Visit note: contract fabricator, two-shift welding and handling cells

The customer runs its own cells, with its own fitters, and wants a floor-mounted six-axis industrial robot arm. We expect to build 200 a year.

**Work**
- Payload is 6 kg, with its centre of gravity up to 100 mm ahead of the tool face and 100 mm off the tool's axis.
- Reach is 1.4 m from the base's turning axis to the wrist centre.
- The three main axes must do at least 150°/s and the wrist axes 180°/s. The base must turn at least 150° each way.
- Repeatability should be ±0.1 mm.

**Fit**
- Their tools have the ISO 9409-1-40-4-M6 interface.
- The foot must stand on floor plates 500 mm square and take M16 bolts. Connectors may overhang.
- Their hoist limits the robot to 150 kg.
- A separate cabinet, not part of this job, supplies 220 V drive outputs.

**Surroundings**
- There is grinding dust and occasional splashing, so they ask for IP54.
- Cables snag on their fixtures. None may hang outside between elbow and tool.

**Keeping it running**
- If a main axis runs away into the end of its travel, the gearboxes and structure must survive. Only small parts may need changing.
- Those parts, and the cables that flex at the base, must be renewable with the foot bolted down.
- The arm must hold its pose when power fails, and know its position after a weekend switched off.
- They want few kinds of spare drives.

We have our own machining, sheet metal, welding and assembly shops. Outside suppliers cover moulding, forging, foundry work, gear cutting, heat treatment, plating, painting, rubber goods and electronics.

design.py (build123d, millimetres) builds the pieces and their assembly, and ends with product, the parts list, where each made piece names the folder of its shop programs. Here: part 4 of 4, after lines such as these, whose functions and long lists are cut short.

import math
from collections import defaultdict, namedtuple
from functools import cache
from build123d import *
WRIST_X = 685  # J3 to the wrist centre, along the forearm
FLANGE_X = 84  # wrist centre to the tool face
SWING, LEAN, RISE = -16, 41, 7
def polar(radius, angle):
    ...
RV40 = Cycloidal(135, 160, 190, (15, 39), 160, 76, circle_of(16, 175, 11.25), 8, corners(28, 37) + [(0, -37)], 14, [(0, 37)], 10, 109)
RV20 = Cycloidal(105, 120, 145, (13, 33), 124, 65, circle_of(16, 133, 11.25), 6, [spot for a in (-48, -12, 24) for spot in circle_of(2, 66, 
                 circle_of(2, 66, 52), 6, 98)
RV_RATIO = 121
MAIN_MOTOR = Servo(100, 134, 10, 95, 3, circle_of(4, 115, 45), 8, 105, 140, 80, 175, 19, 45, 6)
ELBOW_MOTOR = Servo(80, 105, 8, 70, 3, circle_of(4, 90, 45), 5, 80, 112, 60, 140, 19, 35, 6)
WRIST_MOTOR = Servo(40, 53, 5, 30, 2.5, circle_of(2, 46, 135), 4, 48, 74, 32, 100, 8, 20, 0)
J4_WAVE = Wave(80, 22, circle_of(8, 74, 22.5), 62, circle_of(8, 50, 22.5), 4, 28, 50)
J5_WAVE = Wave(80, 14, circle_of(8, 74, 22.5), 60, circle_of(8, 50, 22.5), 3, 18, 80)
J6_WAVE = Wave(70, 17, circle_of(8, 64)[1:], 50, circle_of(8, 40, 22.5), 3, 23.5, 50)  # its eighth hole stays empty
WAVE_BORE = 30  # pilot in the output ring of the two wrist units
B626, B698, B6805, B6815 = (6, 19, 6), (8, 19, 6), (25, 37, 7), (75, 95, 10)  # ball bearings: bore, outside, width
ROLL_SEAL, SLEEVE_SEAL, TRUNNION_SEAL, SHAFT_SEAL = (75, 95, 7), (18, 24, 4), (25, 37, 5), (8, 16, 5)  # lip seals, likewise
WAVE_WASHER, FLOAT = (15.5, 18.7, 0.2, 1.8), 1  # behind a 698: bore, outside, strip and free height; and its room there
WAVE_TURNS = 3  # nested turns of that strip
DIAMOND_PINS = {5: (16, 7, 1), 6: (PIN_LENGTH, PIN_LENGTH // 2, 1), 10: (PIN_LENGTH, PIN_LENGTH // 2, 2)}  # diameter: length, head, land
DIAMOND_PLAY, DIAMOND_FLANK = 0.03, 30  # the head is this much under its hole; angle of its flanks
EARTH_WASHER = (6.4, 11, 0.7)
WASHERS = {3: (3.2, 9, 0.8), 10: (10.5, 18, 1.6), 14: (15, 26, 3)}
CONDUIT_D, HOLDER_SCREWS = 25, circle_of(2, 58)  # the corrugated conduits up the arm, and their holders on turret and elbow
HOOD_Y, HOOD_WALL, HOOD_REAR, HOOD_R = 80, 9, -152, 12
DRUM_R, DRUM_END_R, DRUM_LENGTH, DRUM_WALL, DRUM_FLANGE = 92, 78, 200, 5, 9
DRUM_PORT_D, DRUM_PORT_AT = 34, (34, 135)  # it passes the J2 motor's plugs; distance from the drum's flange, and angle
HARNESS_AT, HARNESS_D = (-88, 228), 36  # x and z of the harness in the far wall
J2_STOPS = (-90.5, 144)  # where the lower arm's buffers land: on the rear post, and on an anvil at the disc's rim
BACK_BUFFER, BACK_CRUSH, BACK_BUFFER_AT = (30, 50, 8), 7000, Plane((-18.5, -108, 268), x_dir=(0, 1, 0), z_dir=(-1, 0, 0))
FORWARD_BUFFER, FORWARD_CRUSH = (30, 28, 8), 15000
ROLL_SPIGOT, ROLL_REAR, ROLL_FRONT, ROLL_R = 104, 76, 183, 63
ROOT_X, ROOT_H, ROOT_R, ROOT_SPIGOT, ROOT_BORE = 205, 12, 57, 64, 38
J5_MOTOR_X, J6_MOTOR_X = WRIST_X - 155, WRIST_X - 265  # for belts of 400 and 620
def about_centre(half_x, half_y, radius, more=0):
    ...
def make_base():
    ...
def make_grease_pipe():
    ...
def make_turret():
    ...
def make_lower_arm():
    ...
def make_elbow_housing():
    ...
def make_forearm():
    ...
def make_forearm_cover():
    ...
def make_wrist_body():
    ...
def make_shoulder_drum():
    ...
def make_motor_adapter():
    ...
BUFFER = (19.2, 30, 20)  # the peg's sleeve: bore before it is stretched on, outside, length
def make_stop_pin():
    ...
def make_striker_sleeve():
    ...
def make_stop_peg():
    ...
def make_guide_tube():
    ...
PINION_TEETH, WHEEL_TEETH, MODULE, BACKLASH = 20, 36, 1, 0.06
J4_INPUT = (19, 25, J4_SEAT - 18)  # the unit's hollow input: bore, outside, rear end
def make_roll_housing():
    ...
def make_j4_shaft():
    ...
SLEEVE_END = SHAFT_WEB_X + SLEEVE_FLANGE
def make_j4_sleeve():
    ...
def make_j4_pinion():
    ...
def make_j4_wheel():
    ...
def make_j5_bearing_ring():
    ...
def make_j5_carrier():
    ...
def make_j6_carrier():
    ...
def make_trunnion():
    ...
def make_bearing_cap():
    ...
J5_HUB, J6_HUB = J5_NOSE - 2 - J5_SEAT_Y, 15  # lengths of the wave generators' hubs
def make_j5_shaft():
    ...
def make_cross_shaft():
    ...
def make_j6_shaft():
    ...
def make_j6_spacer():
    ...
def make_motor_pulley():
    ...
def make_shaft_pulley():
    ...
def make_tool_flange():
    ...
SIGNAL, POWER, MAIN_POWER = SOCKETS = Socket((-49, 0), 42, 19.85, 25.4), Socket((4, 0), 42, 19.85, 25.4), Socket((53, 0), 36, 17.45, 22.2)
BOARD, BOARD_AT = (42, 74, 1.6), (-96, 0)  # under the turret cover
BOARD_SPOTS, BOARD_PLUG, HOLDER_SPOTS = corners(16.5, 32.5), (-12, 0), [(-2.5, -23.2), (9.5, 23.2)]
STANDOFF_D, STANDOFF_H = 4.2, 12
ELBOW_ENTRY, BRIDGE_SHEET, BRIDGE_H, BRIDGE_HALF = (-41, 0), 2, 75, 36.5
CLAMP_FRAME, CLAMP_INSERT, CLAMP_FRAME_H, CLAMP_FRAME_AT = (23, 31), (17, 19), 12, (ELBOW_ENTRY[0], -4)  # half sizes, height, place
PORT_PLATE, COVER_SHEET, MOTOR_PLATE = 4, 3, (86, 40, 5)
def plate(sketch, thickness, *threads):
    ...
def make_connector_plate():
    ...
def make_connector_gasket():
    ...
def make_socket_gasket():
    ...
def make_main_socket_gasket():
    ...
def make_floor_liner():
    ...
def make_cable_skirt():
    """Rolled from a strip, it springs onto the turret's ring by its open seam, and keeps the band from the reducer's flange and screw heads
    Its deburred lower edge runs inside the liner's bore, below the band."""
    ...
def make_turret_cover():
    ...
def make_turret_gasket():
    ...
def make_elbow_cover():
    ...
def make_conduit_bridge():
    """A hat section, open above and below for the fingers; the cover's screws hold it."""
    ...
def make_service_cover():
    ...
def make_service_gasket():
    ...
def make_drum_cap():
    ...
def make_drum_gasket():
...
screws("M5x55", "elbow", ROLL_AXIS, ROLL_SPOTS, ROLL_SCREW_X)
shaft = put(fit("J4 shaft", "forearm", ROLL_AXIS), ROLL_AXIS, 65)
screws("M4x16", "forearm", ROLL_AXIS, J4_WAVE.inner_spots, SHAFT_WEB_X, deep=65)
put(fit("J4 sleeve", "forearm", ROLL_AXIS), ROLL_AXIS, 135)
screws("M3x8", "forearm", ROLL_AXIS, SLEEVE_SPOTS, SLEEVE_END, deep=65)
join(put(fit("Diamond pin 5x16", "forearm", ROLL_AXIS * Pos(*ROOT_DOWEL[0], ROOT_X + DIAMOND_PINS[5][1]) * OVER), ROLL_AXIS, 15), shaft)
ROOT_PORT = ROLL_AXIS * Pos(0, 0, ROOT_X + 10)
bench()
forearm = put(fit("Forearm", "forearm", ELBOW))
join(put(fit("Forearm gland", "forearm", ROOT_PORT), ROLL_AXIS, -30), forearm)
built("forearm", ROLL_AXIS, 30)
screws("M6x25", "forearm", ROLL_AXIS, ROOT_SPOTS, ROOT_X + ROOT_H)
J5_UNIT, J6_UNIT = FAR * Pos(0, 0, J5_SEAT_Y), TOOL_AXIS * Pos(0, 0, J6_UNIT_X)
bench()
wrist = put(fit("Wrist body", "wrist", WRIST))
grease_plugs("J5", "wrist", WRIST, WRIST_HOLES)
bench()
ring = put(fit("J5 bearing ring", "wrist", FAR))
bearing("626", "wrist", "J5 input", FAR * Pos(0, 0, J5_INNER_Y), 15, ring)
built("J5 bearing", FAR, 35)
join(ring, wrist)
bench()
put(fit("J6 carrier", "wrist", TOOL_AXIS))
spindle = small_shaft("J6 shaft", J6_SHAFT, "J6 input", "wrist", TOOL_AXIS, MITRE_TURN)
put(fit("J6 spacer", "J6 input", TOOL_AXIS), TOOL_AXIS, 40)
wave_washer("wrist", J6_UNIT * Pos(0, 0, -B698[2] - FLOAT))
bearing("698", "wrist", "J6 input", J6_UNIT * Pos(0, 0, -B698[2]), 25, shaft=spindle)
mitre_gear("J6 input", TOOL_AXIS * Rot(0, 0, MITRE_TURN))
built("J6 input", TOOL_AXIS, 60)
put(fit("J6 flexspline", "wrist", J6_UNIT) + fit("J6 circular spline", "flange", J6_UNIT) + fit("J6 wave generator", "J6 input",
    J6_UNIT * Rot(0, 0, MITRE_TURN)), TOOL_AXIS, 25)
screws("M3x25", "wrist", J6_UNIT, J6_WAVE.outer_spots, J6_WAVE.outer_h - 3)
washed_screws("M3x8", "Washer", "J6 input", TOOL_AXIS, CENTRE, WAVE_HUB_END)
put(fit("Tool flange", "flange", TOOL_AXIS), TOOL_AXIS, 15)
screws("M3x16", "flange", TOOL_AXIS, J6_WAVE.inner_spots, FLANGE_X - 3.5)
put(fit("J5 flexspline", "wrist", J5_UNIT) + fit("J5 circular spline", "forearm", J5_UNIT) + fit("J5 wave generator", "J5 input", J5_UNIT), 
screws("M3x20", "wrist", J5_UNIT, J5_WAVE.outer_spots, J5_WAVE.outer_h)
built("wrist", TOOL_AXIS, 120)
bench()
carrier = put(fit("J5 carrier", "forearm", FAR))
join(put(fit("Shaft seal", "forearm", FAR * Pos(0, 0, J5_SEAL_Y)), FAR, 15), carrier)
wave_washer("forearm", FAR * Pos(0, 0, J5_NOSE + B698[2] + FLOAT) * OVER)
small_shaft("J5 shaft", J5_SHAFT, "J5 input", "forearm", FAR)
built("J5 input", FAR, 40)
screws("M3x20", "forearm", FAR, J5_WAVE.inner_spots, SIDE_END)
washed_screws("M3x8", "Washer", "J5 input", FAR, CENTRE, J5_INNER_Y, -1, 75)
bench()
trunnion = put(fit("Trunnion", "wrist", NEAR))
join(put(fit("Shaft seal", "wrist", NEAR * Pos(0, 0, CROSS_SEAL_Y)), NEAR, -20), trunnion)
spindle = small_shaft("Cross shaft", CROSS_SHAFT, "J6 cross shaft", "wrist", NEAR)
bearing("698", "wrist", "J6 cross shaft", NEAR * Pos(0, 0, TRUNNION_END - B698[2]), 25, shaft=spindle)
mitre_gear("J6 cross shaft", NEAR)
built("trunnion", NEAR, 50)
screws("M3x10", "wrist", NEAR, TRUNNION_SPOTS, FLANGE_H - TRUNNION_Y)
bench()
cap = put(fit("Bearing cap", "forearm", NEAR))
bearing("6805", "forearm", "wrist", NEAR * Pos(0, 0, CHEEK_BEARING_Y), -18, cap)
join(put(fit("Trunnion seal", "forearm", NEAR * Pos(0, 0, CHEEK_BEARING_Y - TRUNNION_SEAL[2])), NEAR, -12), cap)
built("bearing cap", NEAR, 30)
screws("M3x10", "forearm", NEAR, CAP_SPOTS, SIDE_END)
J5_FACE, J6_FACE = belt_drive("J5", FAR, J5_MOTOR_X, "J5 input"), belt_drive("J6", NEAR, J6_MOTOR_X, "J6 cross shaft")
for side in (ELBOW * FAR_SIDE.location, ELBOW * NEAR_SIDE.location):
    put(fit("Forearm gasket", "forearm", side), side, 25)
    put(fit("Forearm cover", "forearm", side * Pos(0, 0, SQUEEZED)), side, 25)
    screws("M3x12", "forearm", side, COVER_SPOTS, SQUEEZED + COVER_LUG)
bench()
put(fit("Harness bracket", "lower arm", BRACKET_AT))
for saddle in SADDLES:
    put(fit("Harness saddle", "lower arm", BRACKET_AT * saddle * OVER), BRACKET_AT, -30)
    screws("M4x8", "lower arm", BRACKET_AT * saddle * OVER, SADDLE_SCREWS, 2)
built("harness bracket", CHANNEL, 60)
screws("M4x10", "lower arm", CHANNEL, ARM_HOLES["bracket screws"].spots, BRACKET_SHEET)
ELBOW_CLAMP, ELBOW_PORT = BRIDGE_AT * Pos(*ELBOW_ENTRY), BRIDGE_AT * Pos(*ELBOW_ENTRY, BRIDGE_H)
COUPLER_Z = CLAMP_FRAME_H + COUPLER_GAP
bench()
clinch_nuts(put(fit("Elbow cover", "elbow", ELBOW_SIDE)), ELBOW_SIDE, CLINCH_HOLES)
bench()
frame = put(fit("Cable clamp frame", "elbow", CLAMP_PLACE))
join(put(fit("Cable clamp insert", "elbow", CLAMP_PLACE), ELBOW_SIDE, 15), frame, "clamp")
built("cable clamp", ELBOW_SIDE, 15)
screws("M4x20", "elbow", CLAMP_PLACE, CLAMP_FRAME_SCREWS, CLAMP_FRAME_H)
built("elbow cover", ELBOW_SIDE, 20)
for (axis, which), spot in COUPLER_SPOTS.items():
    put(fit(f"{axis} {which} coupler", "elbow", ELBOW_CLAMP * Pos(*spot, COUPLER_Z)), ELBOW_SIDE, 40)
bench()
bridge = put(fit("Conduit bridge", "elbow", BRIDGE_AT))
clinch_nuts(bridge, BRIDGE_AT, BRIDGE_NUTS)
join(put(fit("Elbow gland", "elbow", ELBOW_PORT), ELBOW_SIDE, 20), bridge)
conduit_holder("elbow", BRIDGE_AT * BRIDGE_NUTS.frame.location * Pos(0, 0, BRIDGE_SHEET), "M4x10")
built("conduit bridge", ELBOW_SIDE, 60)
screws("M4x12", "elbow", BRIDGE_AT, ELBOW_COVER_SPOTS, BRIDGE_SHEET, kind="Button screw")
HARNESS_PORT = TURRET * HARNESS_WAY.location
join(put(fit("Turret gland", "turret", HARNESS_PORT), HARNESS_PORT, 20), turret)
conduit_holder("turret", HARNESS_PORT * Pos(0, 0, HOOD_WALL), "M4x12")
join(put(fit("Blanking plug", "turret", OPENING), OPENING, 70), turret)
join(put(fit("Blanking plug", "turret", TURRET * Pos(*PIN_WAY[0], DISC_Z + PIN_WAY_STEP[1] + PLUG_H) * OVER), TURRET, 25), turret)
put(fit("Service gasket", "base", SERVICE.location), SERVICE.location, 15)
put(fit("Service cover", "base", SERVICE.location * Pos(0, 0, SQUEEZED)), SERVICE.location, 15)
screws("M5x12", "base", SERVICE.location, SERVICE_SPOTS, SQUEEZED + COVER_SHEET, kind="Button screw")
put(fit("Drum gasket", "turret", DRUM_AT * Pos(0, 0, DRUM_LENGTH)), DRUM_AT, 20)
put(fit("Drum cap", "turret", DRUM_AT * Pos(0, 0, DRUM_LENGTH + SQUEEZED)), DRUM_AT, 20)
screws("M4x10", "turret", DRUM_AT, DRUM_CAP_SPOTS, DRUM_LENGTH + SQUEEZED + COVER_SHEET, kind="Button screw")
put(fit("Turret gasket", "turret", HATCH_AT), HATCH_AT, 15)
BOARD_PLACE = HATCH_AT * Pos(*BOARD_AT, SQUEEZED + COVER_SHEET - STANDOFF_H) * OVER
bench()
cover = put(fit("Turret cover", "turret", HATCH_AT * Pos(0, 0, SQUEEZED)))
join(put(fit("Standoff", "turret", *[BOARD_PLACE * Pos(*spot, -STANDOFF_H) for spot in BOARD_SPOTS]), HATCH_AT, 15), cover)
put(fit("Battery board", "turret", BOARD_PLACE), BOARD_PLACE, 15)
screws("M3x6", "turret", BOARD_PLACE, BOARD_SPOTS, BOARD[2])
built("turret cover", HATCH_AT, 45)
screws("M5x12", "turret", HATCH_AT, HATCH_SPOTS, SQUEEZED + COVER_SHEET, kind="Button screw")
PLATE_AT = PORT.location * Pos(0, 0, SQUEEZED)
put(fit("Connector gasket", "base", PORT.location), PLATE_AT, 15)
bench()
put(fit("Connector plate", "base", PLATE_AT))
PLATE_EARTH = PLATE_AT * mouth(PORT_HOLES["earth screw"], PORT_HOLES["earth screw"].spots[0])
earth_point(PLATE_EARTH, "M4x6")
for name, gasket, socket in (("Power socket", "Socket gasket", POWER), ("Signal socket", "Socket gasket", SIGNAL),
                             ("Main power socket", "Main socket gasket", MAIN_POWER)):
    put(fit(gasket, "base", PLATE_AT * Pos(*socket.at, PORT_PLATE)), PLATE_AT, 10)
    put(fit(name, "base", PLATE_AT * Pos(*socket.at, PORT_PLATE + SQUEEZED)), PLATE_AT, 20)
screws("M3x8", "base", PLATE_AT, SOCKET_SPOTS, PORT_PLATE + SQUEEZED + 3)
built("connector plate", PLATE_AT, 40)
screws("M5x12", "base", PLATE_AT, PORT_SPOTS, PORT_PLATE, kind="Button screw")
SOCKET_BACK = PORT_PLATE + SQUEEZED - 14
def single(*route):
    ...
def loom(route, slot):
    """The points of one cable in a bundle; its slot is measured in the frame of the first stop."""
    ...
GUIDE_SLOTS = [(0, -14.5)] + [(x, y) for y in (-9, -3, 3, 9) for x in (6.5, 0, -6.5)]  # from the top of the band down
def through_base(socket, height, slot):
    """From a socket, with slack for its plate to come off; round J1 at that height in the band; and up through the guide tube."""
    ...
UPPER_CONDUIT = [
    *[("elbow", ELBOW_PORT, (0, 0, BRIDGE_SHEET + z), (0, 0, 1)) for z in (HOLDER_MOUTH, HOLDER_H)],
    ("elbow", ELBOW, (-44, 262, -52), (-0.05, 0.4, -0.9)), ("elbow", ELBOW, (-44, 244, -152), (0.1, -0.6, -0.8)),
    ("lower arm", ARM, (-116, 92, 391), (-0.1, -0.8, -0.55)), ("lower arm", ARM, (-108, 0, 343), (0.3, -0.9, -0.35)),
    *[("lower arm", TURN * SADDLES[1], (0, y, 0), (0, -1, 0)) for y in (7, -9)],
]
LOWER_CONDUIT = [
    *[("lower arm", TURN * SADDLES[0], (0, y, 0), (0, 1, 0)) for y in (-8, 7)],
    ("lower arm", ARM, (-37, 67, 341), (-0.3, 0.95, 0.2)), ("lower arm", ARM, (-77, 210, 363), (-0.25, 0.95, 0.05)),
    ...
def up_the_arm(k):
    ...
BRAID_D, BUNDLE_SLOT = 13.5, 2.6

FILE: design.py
COIL = [("elbow", ELBOW, at, heading) for at, heading in [
    ((-41, 27, 0), (0, -1, 0)), ((-46, -18, -8), (-0.6, -1, -0.1)), ((-84, -38, 0), (-1, 0.1, 0.5)), ((-113, -9, 18), (-0.2, 1, 0.2)),
    ((-97, 31, 13), (1, 0.7, -0.5)), ((-60, 30, -12), (1, -0.8, -0.8)), ((-42, -9, -27), (0.4, -1, 0)), ((-10, -36, -12), (1, -0.1, 0.4)),
    ((30, -18, 2), (1, 0.8, 0.1)), ((ROLL_REAR - 4, 0, 0), (1, 0, 0))]]
ALONG_J4 = [
    *COIL,
    ("forearm", ELBOW, (SLEEVE_END + 2, 0, 0), (1, 0, 0)), *[("forearm", ROOT_PORT, (0, 0, z), (0, 0, 1), 1.3) for z in (-5, 16)],
    *[("forearm", ELBOW * Pos(ROOT_X + 80, 0, 3.5 * k), polar(23, 90 * k + 90), (*polar(1, 90 * k + 180), 0.1)) for k in range(-2, 3)],
    ("forearm", ELBOW, (ROOT_X + 130, -2, 4), (1, 0.6, -0.1)),
]
IN_THE_DRUM = [
    [("turret", DRUM_AT, (-54, 36, 46), (-0.1, -0.65, 0.75)), ("turret", DRUM_AT, (-65, 15, 62), (-0.3, -0.9, 0.25))],
    [("turret", DRUM_AT, (-50, 39, 51), (-0.2, -0.35, 0.9)), ("turret", DRUM_AT, (-59, 21, 89), (0.3, -0.3, 0.9))],
]


def plug_end(body, face, servo, which, side):
    """Where a cable enters its plug: from the flange's side, from the back, or from outside."""
    x0, x1, y0, y1, z0, z1 = plug_box(servo, which)
    x, y, z = x0 + min(8, (x1 - x0) / 2), (y0 + y1) / 2, (z0 + z1) / 2
    return (body, face, *{"front": ((x, y, z0), (0, 0, 1)), "back": ((x, y, z1), (0, 0, -1)), "outside": ((x0, y, z), (1, 0, 0))}[side])


def to_j1(which):
    return [single(plug_end("turret", J1_AT * Pos(0, 0, RV40.motor_z), MAIN_MOTOR, which, "front"))]


def to_j2(which, k):
    """Past the J1 motor, and through the bush into the drum."""
    (_, aside), _ = BUSH_CABLES[k]
    in_turret = [((-88, 52, 186 + aside), (0.8, 0.4, 0.1)), ((-45, 61, 182 + aside), (1, 0, -0.1)), ((35, 59, 180 + aside), (1, -0.1, 0.2))]
    bush = [("turret", BUSH_AT, (0, aside, DRUM_R + z), (0, 0, -1)) for z in (16, -7)]
    return [single(*[("turret", TURRET, *stop) for stop in in_turret], *bush, *IN_THE_DRUM[k], plug_end("turret", DRUM_AT, MAIN_MOTOR, which, "front"))]


def to_j3(which, k, *between):
    """Out under the bridge, and down to the motor's plug."""
    plug = plug_end("elbow", J3_AT * Pos(0, 0, RV20.motor_z), ELBOW_MOTOR, which, "outside")
    return [up_the_arm(k) + single(*[("elbow", ELBOW, *stop) for stop in between], plug)]


def through_clamp(spot, start=CLAMP_FRAME_H):
    return single(*[("elbow", ELBOW_CLAMP, (*spot, z), (0, 0, -1)) for z in (start, -COVER_SHEET)])


def to_j4(which, k):
    return [up_the_arm(k) + through_clamp(J4_CABLE_SPOTS[which]) + single(plug_end("elbow", J4_FACE, WRIST_MOTOR, which, "back"))]


def to_wrist(axis, face, which, k, past=0):
    """Parted at its coupler, so that the wrist's harness is made and tested on its own, with the J4 sleeve threaded on it."""
    x, y = spot = COUPLER_SPOTS[axis, which]
    slot = (math.copysign(BUNDLE_SLOT, x), 0, math.copysign(BUNDLE_SLOT, -y))
    beside_j6 = [("forearm", ELBOW, (J6_MOTOR_X + dx, 32, past), (1, 0, 0)) for dx in (-32, 24) if past]
    return [up_the_arm(k) + single(("elbow", ELBOW_CLAMP, (x, y, COUPLER_Z + COUPLER_LENGTH), (0, 0, -1))),
            through_clamp(spot, COUPLER_Z) + loom(ALONG_J4, slot) + single(*beside_j6, plug_end("forearm", face, WRIST_MOTOR, which, "outside"))]


def to_battery():
    """With slack for the cover to be lifted."""
    slack = [((-108, -25, 190), (0.1, -1, 0.1)), ((-104, -56, 216), (0, 0, 1)), ((-100, -28, 242), (0, 1, 0.1))]
    return [single(*[("turret", TURRET, *stop) for stop in slack], ("turret", BOARD_PLACE, (*BOARD_PLUG, BOARD[2]), (0, 0, -1)))]


@cache
def harness():
    band = [  # from its top down
        (SIGNAL, to_battery()), (MAIN_POWER, to_j1("power")), (SIGNAL, to_j1("encoder")),
        (POWER, to_j3("power", 2, ((-53, 109, -37), (-0.6, -0.1, -1)), ((-75, 103, -71), (0, -0.1, -1)))),
        (SIGNAL, to_j3("encoder", 1, ((-42, 114, -34), (-0.5, 0, -1)), ((-79, 128, -89), (0, 0.1, -1)))),
        (POWER, to_j4("power", 6)), (SIGNAL, to_j4("encoder", 5)),
        (POWER, to_wrist("J5", J5_FACE, "power", 0, -19.8)), (SIGNAL, to_wrist("J5", J5_FACE, "encoder", 4, 19.8)),
        (POWER, to_wrist("J6", J6_FACE, "power", 3)), (SIGNAL, to_wrist("J6", J6_FACE, "encoder", 7)),
        (SIGNAL, to_j2("encoder", 1)), (MAIN_POWER, to_j2("power", 0)),
    ]
    cables = [{"d": d, "finish": "black plastic", "through": single(*route)}
              for d, route in ((CONDUIT_D, LOWER_CONDUIT), (CONDUIT_D, UPPER_CONDUIT), (BRAID_D, COIL))]
    for (socket, (first, *others)), d, height, slot in zip(band, BAND_CABLES, BAND_LEVELS, GUIDE_SLOTS):
        runs = [through_base(socket, height, slot) + first, *others]
        cables += [{"d": d, "finish": "red plastic" if d == LEAD_WIRE else "black rubber", "through": run} for run in runs]
    main_earth = [("base", PLATE_AT, (MAIN_POWER.at[0] + 9, -9, SOCKET_BACK), (0, 0, -1)), ("base", WORLD, (-240, -38, 36), (0.1, 1, -0.5)),
                  ("base", WORLD, (-219, 4, 27), (1, 0, 0)), ("base", WORLD, (-186, -16, 26), (1, -0.4, -0.1))]
    power_earth = [("base", PLATE_AT, (POWER.at[0] - 9, -14, SOCKET_BACK), (0, 0, -1)), ("base", WORLD, (-248, 28, 36), (-0.2, 1, -0.4)),
                   ("base", WORLD, (-225, 46, 27), (1, 0, 0)), ("base", WORLD, (-184, 26, 26), (1, -0.3, -0.1))]
    earths = [[*lead, ("base", lug, (-5, 0, 1.5), (0.9, 0, -0.4))] for lead, lug in zip((power_earth, main_earth), EARTH_AT)]
    bond = [("base", PLATE_AT, (MAIN_POWER.at[0] - 9, -9, SOCKET_BACK), (0, 0, -1)), ("base", PLATE_AT, (26, -24, -24), (-1, -0.5, 0)),
            ("base", PLATE_EARTH, (5.5, 0, 1.5), (0, 0, -1))]
    return cables + [{"d": LEAD_WIRE, "finish": "green plastic", "through": single(*lead)} for lead in (*earths, bond)]


def gland_holes(port):
    """Place and diameter of each cable in a gland."""
    spots = [((port.inverse() * Pos(*at)).position, cable["d"]) for cable in harness() for _, at, _ in cable["through"]]
    return [((p.X, p.Y), d) for p, d in spots if p.length < HARNESS_D / 2 and p.Z < 0]


# ================================================================ pieces and product
def made(name, material, finish):
    return {name: {"folder": name.lower().replace(" ", "_"), "material": material, "finish": finish}}


def bought(name, sold_as, finish=None, grams=None, **more):
    return {name: {"bought": sold_as, **({"finish": finish} if finish else {}), **({"grams": grams} if grams else {}), **more}}


def servo_pieces(size, servo, sold_as, grams):
    shares = {"stator": 0.55, "rotor": 0.22, "brake": 0.18, "encoder": 0.05}
    more = {"rotor": {"threads": threads(shaft_thread(servo))}} if servo.key else {}
    sold_as += ", IP54 with the plugs on, with shaft oil seal, thermistor, 24 V brake and 17-bit absolute encoder"
    return [bought(f"{size} motor {part}", sold_as, "steel" if part == "rotor" else "black paint", round(grams * share), **more.get(part, {}))
            for part, share in shares.items()]


def cycloidal_pieces(size, unit, grams):
    sold_as = f"cycloidal reducer RV-{size}-{RV_RATIO} with input gear"
    return [
        bought(f"{size} case", sold_as, "steel", round(0.42 * grams)),
        bought(f"{size} carrier", sold_as, "steel", round(0.58 * grams), threads=threads(carrier_threads(unit))),
        bought(f"{size} input gear", sold_as, "steel", 330),
        bought(f"{size} pilot ring", f"ORING {unit.pilot - 3}x2"),
        bought(f"{size} face ring", f"ORING {face_ring_bore(unit)}x2"),
    ]


def wave_pieces(axis, unit, sold_as, grams, third):
    return [
        bought(f"{axis} flexspline", sold_as, "steel", round(0.45 * grams)),
        bought(f"{axis} circular spline", sold_as, "steel", round(0.4 * grams), threads=threads(spline_threads(unit))),
        bought(f"{axis} {third}", sold_as, "steel", round(0.15 * grams)),
    ]


BASE_PAINT, CASTING, BAR, SHAFTING, GEAR_STEEL = "#6e2b26 paint", "aluminium A356", "aluminium 6061-T6", "steel C45", "alloy steel 42CrMo4"
STANDARDS = {"Screw": "ISO4762", "Button screw": "ISO7380", "Set screw": "ISO4026", "Dowel": "ISO2338"}
PIECES = [
    made("Base", "cast iron", BASE_PAINT),
    # The foundry heat treats the A356 castings to T6 before they are machined; the shop has no step for it
    *[made(name, CASTING, "aluminium") for name in ("Turret", "Lower arm", "Elbow housing", "Forearm", "Forearm cover", "Wrist body")],
    made("Shoulder drum", CASTING, "dark grey paint"),
    *[made(name, BAR, "aluminium") for name in ("Motor adapter", "Roll housing", "J5 carrier", "J5 bearing ring", "J6 carrier", "Bearing cap",
                                                "Motor pulley", "Shaft pulley")],
    *[made(name, SHAFTING, "steel") for name in ("J5 shaft", "Cross shaft", "J6 shaft", "J6 spacer")],
    *[made(name, SHAFTING, "zinc steel") for name in ("J4 shaft", "Trunnion")],
    *[made(name, SHAFTING, "blackened steel") for name in ("Tool flange", "Stop peg", "Striker sleeve")],
    *[made(name, "structural steel S355", "blackened steel") for name in ("Stop pin", "Stop finger")],
    *[made(name, GEAR_STEEL, "steel") for name in ("J4 pinion", "J4 wheel")],
    *[made(name, "acetal (POM)", "black plastic") for name in ("Guide tube", "J4 sleeve", "Floor liner")],
    *[made(name, "mild steel S235", BASE_PAINT) for name in ("Connector plate", "Service cover")],
    *[made(name, "mild steel S235", "zinc steel") for name in ("Motor plate", "Harness bracket", "Harness clamp", "Clamp jaw", "Skirt clamp", "Conduit bridge")],
    *[made(name, "aluminium 5052-H32", "aluminium") for name in ("Turret cover", "Cable skirt")],
    *[made(name, "aluminium 5052-H32", "dark grey paint") for name in ("Elbow cover", "Drum cap")],
    *[made(name, "rubber NBR", "black rubber") for name in ("Connector gasket", "Socket gasket", "Main socket gasket", "Turret gasket", "Drum gasket",
                                                            "Forearm gasket", "Service gasket")],
    made("Grease pipe", "copper", "copper"),
    made("Battery board", "FR4", "green"),
    *servo_pieces("Main", MAIN_MOTOR, "AC servo motor 1.5 kW 220 V 4.77 N m, for up to 3450 rpm, 100 flange, shaft 19 x 45", 5600),
    *servo_pieces("Elbow", ELBOW_MOTOR, "AC servo motor 750 W 220 V 2.39 N m, for up to 3450 rpm, 80 flange, shaft 19 x 35", 3100),
    *servo_pieces("Wrist", WRIST_MOTOR, "AC servo motor 100 W 220 V 0.32 N m, for up to 4500 rpm, 40 flange, short shaft 8 x 20", 650),
    *cycloidal_pieces("40E", RV40, 9300),
    *cycloidal_pieces("20E", RV20, 4700),
    bought("Centre ring", f"ORING {CENTRE_RING}x2"),
    *wave_pieces("J4", J4_WAVE, "strain wave reducer size 17, 50:1, hollow input, with sealed crossed roller bearing", 950, "hollow input"),
    *wave_pieces("J5", J5_WAVE, "strain wave reducer size 17, 80:1, flat, with sealed crossed roller bearing", 480, "wave generator"),
    *wave_pieces("J6", J6_WAVE, "strain wave reducer size 14, 50:1, hat type, 7 N m, with sealed crossed roller bearing", 450, "wave generator"),
    *[bought(f"{size} {ring} ring", f"BEARING {size}") for size in ("626", "698", "6805") for ring in ("outer", "inner")],
    *[bought(f"6815 {ring} ring", "ball bearing 6815 2RS, 75 x 95 x 10", "steel", grams) for ring, grams in (("outer", 95), ("inner", 55))],
    *[bought(name, "radial shaft seal {} x {} x {}".format(*seal), "black rubber", grams, material="rubber NBR")
      for name, seal, grams in (("Oil seal", ROLL_SEAL, 25), ("Sleeve seal", SLEEVE_SEAL, 2), ("Trunnion seal", TRUNNION_SEAL, 5), ("Shaft seal", SHAFT_SEAL, 1.5))],
    bought("Wave washer", "bearing wave washer {} x {} x {}, free height {}, {} nested turns, 63 N/mm".format(*WAVE_WASHER, WAVE_TURNS), "blackened steel", 0.45,
           material="spring steel", flexible=True),
    bought("Mitre gear", "mitre gear module 1, 20 teeth, bore 8, hardened", "blackened steel", 16, threads=threads(MITRE_SCREW)),
    bought("J5 belt", "timing belt HTD 400-5M-9", "black rubber", 14, material="rubber CR"),
    bought("J6 belt", "timing belt HTD 620-5M-9", "black rubber", 22, material="rubber CR"),
    bought("Power socket", "flange socket MS3102A28-21, 37 pins, 13 A 500 V", "dark grey paint", 110, material="aluminium"),
    bought("Signal socket", "flange socket MS3102A28-21W, 37 pins, keyed", "dark grey paint", 110, material="aluminium"),
    bought("Main power socket", "flange socket MS3102A24-10, 7 pins of size 8, 46 A 500 V", "dark grey paint", 90, material="aluminium"),
    *[bought(f"{axis} {which} coupler", f"in-line connector {COUPLER_D[which]} x {COUPLER_LENGTH}, {contacts}, keying {key}, IP67, mated pair", finish, grams,
             material="brass")
      for axis, key in (("J5", "A"), ("J6", "B"))
      for which, contacts, finish, grams in (("power", "5 pins and a leading earth, 4 A 250 V", "black plastic", 14),
                                             ("encoder", "6 pins, 30 V, screened", "steel", 9))],
    *[bought(name, "crush buffer of aluminium honeycomb {} x {} on an M{} stud, {} kN, with polyurethane face".format(*size, newtons // 1000), "aluminium", grams,
             material="aluminium", threads=stud_thread(size[2]))
      for name, size, newtons, grams in (("Back buffer", BACK_BUFFER, BACK_CRUSH, 35), ("Forward buffer", FORWARD_BUFFER, FORWARD_CRUSH, 33))],
    bought("Stop pad", "polyurethane pad {0} x {0} x {1}".format(*FINGER_PAD), "black rubber", 1, material="TPU"),
    bought("Stop buffer", "polyurethane buffer sleeve 19.2 x 30 x 20", "black rubber", 10, material="TPU"),
    *[bought(f"{place} gland", f"split cable gland insert {size}, {count} holes", "black rubber", 14, material="rubber NBR")
      for place, size, count in (("Turret", HARNESS_D, 8), ("Elbow", HARNESS_D, 8), ("Forearm", ROOT_BORE, 4))],
    bought("Cable band", f"flat cable sleeve {BAND_T} x {BAND_H:g} of rubber-coated webbing, {len(BAND_CABLES)} pockets", "black rubber", 280, material="rubber CR"),
    bought("Cable clamp frame", "split cable entry frame 46 x 62 with strain relief (EN 62444)", "black plastic", 20, material="PA6"),
    bought("Cable clamp insert", f"clamping insert for cable entry frame, 6 cables of {THIN_CABLE}", "black rubber", 18, material="rubber NBR"),
    bought("Conduit holder", f"split flange holder for corrugated conduit {CONDUIT_D}, with side outlet", "black plastic", 20, material="PA6"),
    bought("Cable bush", f"split slide-in rubber grommet {DRUM_PORT_D}, 2 holes", "black rubber", 25, material="rubber NBR"),
    bought("Dust seal", "lip seal profile 5.6 x 4.6, joined to a ring of 370", "black rubber", 25, material="rubber NBR"),
    bought("Blanking plug", "rubber blanking plug 66", "black rubber", 20, material="rubber NBR"),
    bought("Harness saddle", f"rubber-lined cable saddle {CONDUIT_D}, two holes", "zinc steel", 22, material="steel"),
    bought("Earth lug", "ring terminal M4, 2.5 mm2", "brass", 1, material="copper"),
    bought("Earth washer", "toothed lock washer DIN 6797 A6.4", "zinc steel", 0.36, material="steel"),
    bought("Toothed washer", "toothed lock washer DIN 6797 A4.3", "zinc steel", 0.14, material="steel"),
    bought("Washer", "washer ISO 7093 M3", "steel", 0.4, material="steel"),
    bought("Washer M10", "washer ISO 7092 M10, 300 HV", "steel", 2.1, material="steel"),
    bought("Washer M14", "hardened washer {} x {} x {}".format(*WASHERS[14]), "blackened steel", 8.3, material="steel"),
    *[bought(f"Diamond pin {d}x{length}", f"diamond locating pin, shank {d} r6, head {d - DIAMOND_PLAY:g} x {head}, {length} long, hardened", "blackened steel",
             grams, material="steel") for (d, (length, head, _)), grams in zip(DIAMOND_PINS.items(), (2, 5.2, 15))],
    bought("Clinch nut", "CLINCH M4"),
    bought("Standoff", f"blind self-clinching standoff M3 x {STANDOFF_H}", "zinc steel", 1, material="steel", threads=threads(STANDOFF_THREAD)),
    bought("Grease plug", "ISO4026 M8x8"),

    *[bought(name, f"{STANDARDS[kind]} {size}", "blackened steel") for name in places for kind, _, size in [name.rpartition(" ")] if kind in STANDARDS],
]


def copies(name, shape):
    return [frame * shape for frame in places[name]]


def hinge(name, on, moves, frame, z=0, **more):
    return {"name": name, "type": "hinge", "on": on, "moves": moves, "at": point(frame, z=z), "axis": way(frame), **more}


def unit_couple(follows, drive, ratio, *between):
    return {"follows": follows, "drive": drive, "ratio": ratio, "between": list(between), "unit": True}


def drive(joint, size, number, rated, peak, speed, **more):
    return {"joint": joint, "by": [f"{size} motor stator-{number}", f"{size} motor rotor-{number}"], "rated": rated, "peak": peak, "speed": speed,
            "brake": True, **more}


if __name__ == "__main__":
    assembly = Compound(children=[
        *copies("Base", make_base()),  # Base
        *copies("Grease pipe", make_grease_pipe()),  # Grease pipe
        *copies("Dust seal", make_dust_seal()),  # Dust seal
        *copies("Earth lug", tube(4.3, 12, 0, 1.5)),  # Earth lug
        *copies("Toothed washer", tube(4.3, 8, 0, 0.5)),  # Toothed washer
        *copies("Earth washer", tube(*EARTH_WASHER[:2], 0, EARTH_WASHER[2])),  # Earth washer
        *copies("Harness clamp", make_harness_clamp()),  # Harness clamp
        *copies("Cable band", make_cable_band()),  # Cable band
        *copies("Clamp jaw", make_clamp_jaw()),  # Clamp jaw
        *copies("Floor liner", make_floor_liner()),  # Floor liner
        *copies("Stop pin", make_stop_pin()),  # Stop pin
        *copies("Turret", make_turret()),  # Turret
        *copies("Guide tube", make_guide_tube()),  # Guide tube
        *copies("Stop peg", make_stop_peg()),  # Stop peg
        *copies("Stop buffer", tube(*BUFFER[:2], 0, BUFFER[2])),  # Stop buffer
        *copies("Back buffer", make_stud_buffer(*BACK_BUFFER)),  # Back buffer
        *copies("Cable skirt", make_cable_skirt()),  # Cable skirt
        *copies("Skirt clamp", make_skirt_clamp()),  # Skirt clamp
        *copies("Motor adapter", make_motor_adapter()),  # Motor adapter
        *copies("40E case", make_case(RV40)),  # 40E case
        *copies("40E carrier", make_carrier(RV40)),  # 40E carrier
        *copies("40E pilot ring", make_o_ring(RV40.pilot - 3, 2)),  # 40E pilot ring
        *copies("40E face ring", make_o_ring(face_ring_bore(RV40), 2)),  # 40E face ring
        *copies("Centre ring", make_o_ring(CENTRE_RING, 2)),  # Centre ring
        *copies("Main motor stator", make_stator(MAIN_MOTOR)),  # Main motor stator
        *copies("Main motor rotor", make_rotor(MAIN_MOTOR)),  # Main motor rotor
        *copies("Main motor brake", make_brake(MAIN_MOTOR)),  # Main motor brake
        *copies("Main motor encoder", make_encoder(MAIN_MOTOR)),  # Main motor encoder
        *copies("40E input gear", make_input_gear(RV40, MAIN_MOTOR)),  # 40E input gear
        *copies("Grease plug", make_set_screw(8, 8)),  # Grease plug
        *copies("Shoulder drum", make_shoulder_drum()),  # Shoulder drum
        *copies("Cable bush", make_cable_bush()),  # Cable bush
        *copies("Lower arm", make_lower_arm()),  # Lower arm
        *copies("Forward buffer", make_stud_buffer(*FORWARD_BUFFER)),  # Forward buffer
        *copies("Stop finger", make_stop_finger()),  # Stop finger
        *copies("Stop pad", plate(about_centre(FINGER_PAD[0] / 2, FINGER_PAD[0] / 2, 1), FINGER_PAD[1])),  # Stop pad
        *copies("Washer M10", make_washer(10)),  # Washer M10
        *copies("Washer M14", make_washer(14)),  # Washer M14
        *copies("Elbow housing", make_elbow_housing()),  # Elbow housing
        *copies("Striker sleeve", make_striker_sleeve()),  # Striker sleeve
        *copies("20E case", make_case(RV20)),  # 20E case
        *copies("20E carrier", make_carrier(RV20)),  # 20E carrier
        *copies("20E pilot ring", make_o_ring(RV20.pilot - 3, 2)),  # 20E pilot ring
        *copies("20E face ring", make_o_ring(face_ring_bore(RV20), 2)),  # 20E face ring
        *copies("Elbow motor stator", make_stator(ELBOW_MOTOR)),  # Elbow motor stator
        *copies("Elbow motor rotor", make_rotor(ELBOW_MOTOR)),  # Elbow motor rotor
        *copies("Elbow motor brake", make_brake(ELBOW_MOTOR)),  # Elbow motor brake
        *copies("Elbow motor encoder", make_encoder(ELBOW_MOTOR)),  # Elbow motor encoder
        *copies("20E input gear", make_input_gear(RV20, ELBOW_MOTOR)),  # 20E input gear
        *copies("Roll housing", make_roll_housing()),  # Roll housing
        *copies("J4 flexspline", make_flexspline(J4_WAVE)),  # J4 flexspline
        *copies("J4 circular spline", make_circular_spline(J4_WAVE, J4_INPUT[1] + 0.1)),  # J4 circular spline
        *copies("J4 hollow input", make_hollow_input()),  # J4 hollow input
        *copies("J4 wheel", make_j4_wheel()),  # J4 wheel
        *copies("Wrist motor stator", make_stator(WRIST_MOTOR)),  # Wrist motor stator
        *copies("Wrist motor rotor", make_rotor(WRIST_MOTOR)),  # Wrist motor rotor
        *copies("Wrist motor brake", make_brake(WRIST_MOTOR)),  # Wrist motor brake
        *copies("Wrist motor encoder", make_encoder(WRIST_MOTOR)),  # Wrist motor encoder
        *copies("J4 pinion", make_j4_pinion()),  # J4 pinion
        *copies("6815 outer ring", make_ring_with_balls(B6815)),  # 6815 outer ring
        *copies("6815 inner ring", make_grooved_ring(B6815)),  # 6815 inner ring
        *copies("Oil seal", make_oil_seal(ROLL_SEAL)),  # Oil seal
        *copies("Sleeve seal", make_oil_seal(SLEEVE_SEAL)),  # Sleeve seal
        *copies("J4 shaft", make_j4_shaft()),  # J4 shaft
        *copies("J4 sleeve", make_j4_sleeve()),  # J4 sleeve
        *copies("Forearm", make_forearm()),  # Forearm
        *copies("Forearm gland", make_cable_gland(ROOT_BORE, 12, gland_holes(ROOT_PORT), lip=0)),  # Forearm gland
        *copies("Wrist body", make_wrist_body()),  # Wrist body
        *copies("J6 carrier", make_j6_carrier()),  # J6 carrier
        *copies("J5 bearing ring", make_j5_bearing_ring()),  # J5 bearing ring
        *copies("626 outer ring", make_outer_ring(B626)),  # 626 outer ring
        *copies("626 inner ring", make_inner_ring(B626)),  # 626 inner ring
        *copies("698 outer ring", make_ring_with_balls(B698)),  # 698 outer ring
        *copies("698 inner ring", make_grooved_ring(B698)),  # 698 inner ring
        *copies("J6 shaft", make_j6_shaft()),  # J6 shaft
        *copies("J6 spacer", make_j6_spacer()),  # J6 spacer
        *copies("Wave washer", make_wave_washer()),  # Wave washer
        *copies("Mitre gear", make_mitre_gear()),  # Mitre gear
        *copies("J6 flexspline", make_flexspline(J6_WAVE, 3)),  # J6 flexspline
        *copies("J6 circular spline", make_circular_spline(J6_WAVE, WAVE_BORE)),  # J6 circular spline
        *copies("J6 wave generator", make_wave_generator(J6_WAVE, 1.5, J6_HUB, (0.6, J6_HUB))),  # J6 wave generator
        *copies("Washer", make_washer(3)),  # Washer
        *copies("Tool flange", make_tool_flange()),  # Tool flange
        *copies("J5 flexspline", make_flexspline(J5_WAVE)),  # J5 flexspline
        *copies("J5 circular spline", make_circular_spline(J5_WAVE, WAVE_BORE)),  # J5 circular spline
        *copies("J5 wave generator", make_wave_generator(J5_WAVE, 5.5, J5_HUB, (0.4, J5_HUB - 0.6))),  # J5 wave generator
        *copies("J5 carrier", make_j5_carrier()),  # J5 carrier
        *copies("J5 shaft", make_j5_shaft()),  # J5 shaft
        *copies("Shaft seal", make_oil_seal(SHAFT_SEAL)),  # Shaft seal
        *copies("Trunnion", make_trunnion()),  # Trunnion
        *copies("Cross shaft", make_cross_shaft()),  # Cross shaft
        *copies("Bearing cap", make_bearing_cap()),  # Bearing cap
        *copies("Trunnion seal", make_oil_seal(TRUNNION_SEAL)),  # Trunnion seal
        *copies("6805 outer ring", make_outer_ring(B6805)),  # 6805 outer ring
        *copies("6805 inner ring", make_inner_ring(B6805)),  # 6805 inner ring
        *copies("Motor plate", make_motor_plate()),  # Motor plate
        *copies("Motor pulley", make_motor_pulley()),  # Motor pulley
        *copies("Shaft pulley", make_shaft_pulley()),  # Shaft pulley
        *copies("J5 belt", make_belt(WRIST_X - J5_MOTOR_X)),  # J5 belt
        *copies("J6 belt", make_belt(WRIST_X - J6_MOTOR_X)),  # J6 belt
        *copies("Forearm gasket", make_forearm_gasket()),  # Forearm gasket
        *copies("Forearm cover", make_forearm_cover()),  # Forearm cover
        *copies("Harness saddle", make_saddle()),  # Harness saddle
        *copies("Harness bracket", make_harness_bracket()),  # Harness bracket
        *copies("Conduit holder", make_conduit_holder()),  # Conduit holder
        *copies("Elbow cover", make_elbow_cover()),  # Elbow cover
        *copies("Clinch nut", make_clinch_nut()),  # Clinch nut
        *copies("Cable clamp frame", make_clamp_frame()),  # Cable clamp frame
        *copies("Cable clamp insert", make_clamp_insert()),  # Cable clamp insert
        *copies("J5 power coupler", make_coupler("power")),  # J5 power coupler
        *copies("J6 power coupler", make_coupler("power")),  # J6 power coupler
        *copies("J5 encoder coupler", make_coupler("encoder")),  # J5 encoder coupler
        *copies("J6 encoder coupler", make_coupler("encoder")),  # J6 encoder coupler
        *copies("Conduit bridge", make_conduit_bridge()),  # Conduit bridge
        *copies("Elbow gland", make_cable_gland(HARNESS_D, BRIDGE_SHEET, gland_holes(ELBOW_PORT))),  # Elbow gland
        *copies("Turret gland", make_cable_gland(HARNESS_D, HOOD_WALL, gland_holes(HARNESS_PORT))),  # Turret gland
        *copies("Blanking plug", make_blanking_plug()),  # Blanking plug
        *copies("Service gasket", make_service_gasket()),  # Service gasket
        *copies("Service cover", make_service_cover()),  # Service cover
        *copies("Drum gasket", make_drum_gasket()),  # Drum gasket
        *copies("Drum cap", make_drum_cap()),  # Drum cap
        *copies("Turret gasket", make_turret_gasket()),  # Turret gasket
        *copies("Turret cover", make_turret_cover()),  # Turret cover
        *copies("Connector gasket", make_connector_gasket()),  # Connector gasket
        *copies("Connector plate", make_connector_plate()),  # Connector plate
        *copies("Standoff", make_standoff()),  # Standoff
        *copies("Battery board", make_battery_board()),  # Battery board
        *copies("Socket gasket", make_socket_gasket()),  # Socket gasket
        *copies("Main socket gasket", make_main_socket_gasket()),  # Main socket gasket
        *copies("Power socket", make_socket(POWER)),  # Power socket
        *copies("Main power socket", make_socket(MAIN_POWER)),  # Main power socket
        *copies("Signal socket", make_socket(SIGNAL)),  # Signal socket
        *copies("Button screw M4x10", make_button_screw(4, 10)),  # Button screw M4x10
        *copies("Button screw M4x12", make_button_screw(4, 12)),  # Button screw M4x12
        *copies("Button screw M5x12", make_button_screw(5, 12)),  # Button screw M5x12
        *copies("Dowel 4x12", make_dowel(4, 12)),  # Dowel 4x12
        *copies("Dowel 6x30", make_dowel(6, 30)),  # Dowel 6x30
        *copies("Dowel 10x30", make_dowel(10, 30)),  # Dowel 10x30
        *copies("Diamond pin 5x16", make_diamond_pin(5)),  # Diamond pin 5x16
        *copies("Diamond pin 6x30", make_diamond_pin(6)),  # Diamond pin 6x30
        *copies("Diamond pin 10x30", make_diamond_pin(10)),  # Diamond pin 10x30
        *copies("Screw M3x6", make_cap_screw(3, 6)),  # Screw M3x6
        *copies("Screw M3x8", make_cap_screw(3, 8)),  # Screw M3x8
        *copies("Screw M3x10", make_cap_screw(3, 10)),  # Screw M3x10
        *copies("Screw M3x12", make_cap_screw(3, 12)),  # Screw M3x12
        *copies("Screw M3x16", make_cap_screw(3, 16)),  # Screw M3x16
        *copies("Screw M3x20", make_cap_screw(3, 20)),  # Screw M3x20
        *copies("Screw M3x25", make_cap_screw(3, 25)),  # Screw M3x25
        *copies("Screw M3x30", make_cap_screw(3, 30)),  # Screw M3x30
        *copies("Screw M4x6", make_cap_screw(4, 6)),  # Screw M4x6
        *copies("Screw M4x8", make_cap_screw(4, 8)),  # Screw M4x8
        *copies("Screw M4x10", make_cap_screw(4, 10)),  # Screw M4x10
        *copies("Screw M4x12", make_cap_screw(4, 12)),  # Screw M4x12
        *copies("Screw M4x16", make_cap_screw(4, 16)),  # Screw M4x16
        *copies("Screw M4x20", make_cap_screw(4, 20)),  # Screw M4x20
        *copies("Screw M4x25", make_cap_screw(4, 25)),  # Screw M4x25
        *copies("Screw M5x10", make_cap_screw(5, 10)),  # Screw M5x10
        *copies("Screw M5x16", make_cap_screw(5, 16)),  # Screw M5x16
        *copies("Screw M5x55", make_cap_screw(5, 55)),  # Screw M5x55
        *copies("Screw M6x10", make_cap_screw(6, 10)),  # Screw M6x10
        *copies("Screw M6x20", make_cap_screw(6, 20)),  # Screw M6x20
        *copies("Screw M6x25", make_cap_screw(6, 25)),  # Screw M6x25
        *copies("Screw M6x30", make_cap_screw(6, 30)),  # Screw M6x30
        *copies("Screw M6x70", make_cap_screw(6, 70)),  # Screw M6x70
        *copies("Screw M8x20", make_cap_screw(8, 20)),  # Screw M8x20
        *copies("Screw M8x40", make_cap_screw(8, 40)),  # Screw M8x40
        *copies("Screw M10x25", make_cap_screw(10, 25)),  # Screw M10x25
        *copies("Screw M10x35", make_cap_screw(10, 35)),  # Screw M10x35
        *copies("Screw M10x40", make_cap_screw(10, 40)),  # Screw M10x40
        *copies("Screw M14x30", make_cap_screw(14, 30)),  # Screw M14x30
        *copies("Screw M14x40", make_cap_screw(14, 40)),  # Screw M14x40
        *copies("Set screw M3x4", make_set_screw(3, 4)),  # Set screw M3x4
        *copies("Set screw M3x6", make_set_screw(3, 6)),  # Set screw M3x6
        *copies("Set screw M4x4", make_set_screw(4, 4)),  # Set screw M4x4
        *copies("Set screw M8x20", make_set_screw(8, 20)),  # Set screw M8x20
    ])

    ELBOW_BEND = LEAN - RISE
    product = {
        "name": "Six-axis industrial robot arm",
        "yearly": 200,
        "pieces": {name: entry for piece in PIECES for name, entry in piece.items()},
        "bodies": dict(bodies),
        # Every screw and plug goes in with thread locker, which also seals through holes; flange sealant closes the joints of the
        # J1 to J4 motors, the adapter, the drum, the strain wave units, and the wrist's carriers, trunnion and cap
        "joins": joins,
        "joints": [
            hinge("J1", "base", "turret", J1_AT, 40, range=[-170 - SWING, 170 - SWING]),
            hinge("J2", "turret", "lower arm", J2_AT, 40, range=[-90 + LEAN, 143 + LEAN]),  # between its buffers; the controller's limit is 99 forward
            hinge("J3", "lower arm", "elbow", J3_AT, 35, range=[-150 - ELBOW_BEND, 80 - ELBOW_BEND]),
            hinge("J4", "elbow", "forearm", J4_UNIT, 12, range=[-190, 190]),
            hinge("J5", "forearm", "wrist", FAR, range=[-105, 130]),
            hinge("J6", "wrist", "flange", J6_UNIT, 7, range=[-360, 360]),
            hinge("J1 motor", "turret", "J1 rotor", J1_AT, RV40.motor_z),
            hinge("J2 motor", "turret", "J2 rotor", J2_AT, RV40.motor_z),
            hinge("J3 motor", "elbow", "J3 rotor", J3_AT, RV20.motor_z),
            hinge("J4 input", "elbow", "J4 input", J4_UNIT, 5),
            hinge("J4 motor", "elbow", "J4 rotor", J4_FACE * OVER),
            hinge("J5 input", "forearm", "J5 input", FAR, 46),
            hinge("J5 motor", "forearm", "J5 rotor", J5_FACE * OVER),
            hinge("J6 input", "wrist", "J6 input", TOOL_AXIS, 35),
            hinge("J6 cross shaft", "wrist", "J6 cross shaft", NEAR, 37),
            hinge("J6 motor", "forearm", "J6 rotor", J6_FACE * OVER),
        ],
        "stops": [
            {"joint": "J1", "at": -170.6 - SWING, "between": ["Stop buffer-1", "Stop pin-1"]},
            {"joint": "J1", "at": 170.6 - SWING, "between": ["Stop buffer-1", "Stop pin-1"]},
            {"joint": "J2", "at": J2_STOPS[0] + LEAN, "between": ["Back buffer-1", "Turret-1"]},
            {"joint": "J2", "at": J2_STOPS[1] + LEAN, "between": ["Forward buffer-1", "Turret-1"]},
            {"joint": "J3", "at": -150.8 - ELBOW_BEND, "between": ["Striker sleeve-1", "Stop pad-2"]},
            {"joint": "J3", "at": 80.8 - ELBOW_BEND, "between": ["Striker sleeve-2", "Stop pad-1"]},
        ],
        # The band is clamped to the base at one end and to the turret at the other, and rolls between them.
        "slings": [["Cable band-1", "base", "turret"]],
        # When J5 turns, the J6 motor turns with it to keep the flange still; its couples follow J6 alone
        "couples": [
            unit_couple("J1 motor", "J1", -RV_RATIO, "40E input gear-1", "40E carrier-1"),
            unit_couple("J2 motor", "J2", RV_RATIO, "40E input gear-2", "40E carrier-2"),
            unit_couple("J3 motor", "J3", -RV_RATIO, "20E input gear-1", "20E carrier-1"),
            unit_couple("J4 input", "J4", J4_WAVE.ratio + 1, "J4 hollow input-1", "J4 circular spline-1"),
            {"follows": "J4 motor", "drive": "J4 input", "ratio": -WHEEL_TEETH / PINION_TEETH, "between": ["J4 pinion-1", "J4 wheel-1"]},
            unit_couple("J5 input", "J5", -J5_WAVE.ratio, "J5 wave generator-1", "J5 flexspline-1"),
            {"follows": "J5 motor", "drive": "J5 input", "between": ["Motor pulley-1", "Shaft pulley-1"], "belt": "J5 belt-1"},
            unit_couple("J6 input", "J6", J6_WAVE.ratio + 1, "J6 wave generator-1", "J6 circular spline-1"),
            {"follows": "J6 cross shaft", "drive": "J6 input", "ratio": -1, "between": ["Mitre gear-2", "Mitre gear-1"]},
            {"follows": "J6 motor", "drive": "J6 cross shaft", "between": ["Motor pulley-2", "Shaft pulley-2"], "belt": "J6 belt-1"},
        ],
        # Torques are the reducers' ratings; each motor gives more through its gearing.
        "drives": [
            drive("J1", "Main", 1, 412, 1029, 171),
            drive("J2", "Main", 2, 412, 1029, 171),
            drive("J3", "Elbow", 1, 167, 412, 171),
            drive("J4", "Wrist", 1, 16, 34, 294),
            drive("J5", "Wrist", 2, 15, 29, 206),
            drive("J6", "Wrist", 3, 7, 23, 520, **{"with": "J5"}),
        ],
        "tools": [{"on": "Tool flange-1", "at": point(TOOL_AXIS, z=FLANGE_X), "payload_kg": 6}],
        # The cabinet, with its breakers, has six 220 V three-phase drive outputs. J1 and J2 (8.2 A rated, 25 A peak) and their earth come in on
        # the 46 A contacts of the main power socket. The power socket's 13 A contacts take J3 (4.1 and 12 A, two to a phase), J4 to J6 (1.1 and
        # 3.3 A), six 24 V brake outputs (0.8, 0.8, 0.4 and three of 0.3 A), and on four more the earth of this plug, where the earth cores of the
        # J3 to J6 cables end. The signal socket takes 5 V (0.15 A for each encoder) and six RS-485 pairs. Each drive trips on overload, and on its
        # motor's thermistor, which the encoder reports. The stop circuit takes the torque and the brakes' 24 V away.
        # Each motor has one power-and-brake cable, with its earth, and one encoder cable. The battery board's 3.6 V (0.3 mA) joins the encoder
        # cables behind the signal socket. Each power socket's earth has its own lead and screw in the base, so either plug alone earths the arm;
        # the connector plate has an earth screw too, and an M6 screw on the foot takes the cell's fixed earth lead.
        # All are robot cables, made for flexing at 5 diameters and for 360 degrees of twist a metre; the first two entries are the conduits that
        # eight of them lie in, and the third is the braid round the wrist's four. The loops roll and swing between their clamps; their points
        # are fixed to bodies
        "cables": harness(),

        "order": benches[0],
        "show": [
            {"move": {"J1": -45, "J2": 62, "J3": -22, "J5": 55}, "seconds": 1.4},
            {"move": {"J2": 78, "J3": -28, "J5": 45, "J6": 90}, "seconds": 0.7},
            {"move": {"J1": 75, "J2": 45, "J3": -30, "J4": 95, "J5": -60, "J6": -90}, "seconds": 1.5},
            {"move": {"J2": 70, "J3": -20, "J4": -95, "J5": 65, "J6": 270}, "seconds": 1.3},
            {"move": {"J1": 0, "J2": 0, "J3": 0, "J4": 0, "J5": 0, "J6": 0}, "seconds": 1.4},
        ],
        "stands": False,
        "mounted": ["Base-1"],
        # Base, turret, drum and forearm are sealed to IP54; the elbow housing is open, and only its motors and reducers are sealed
        # It works behind a fence, so its joints have no finger guards.
        "spec": {"grams": 130000, "volts": 220, "ip": 54, "mates": [["Tool flange-1", "PCD 40"]]},
    }
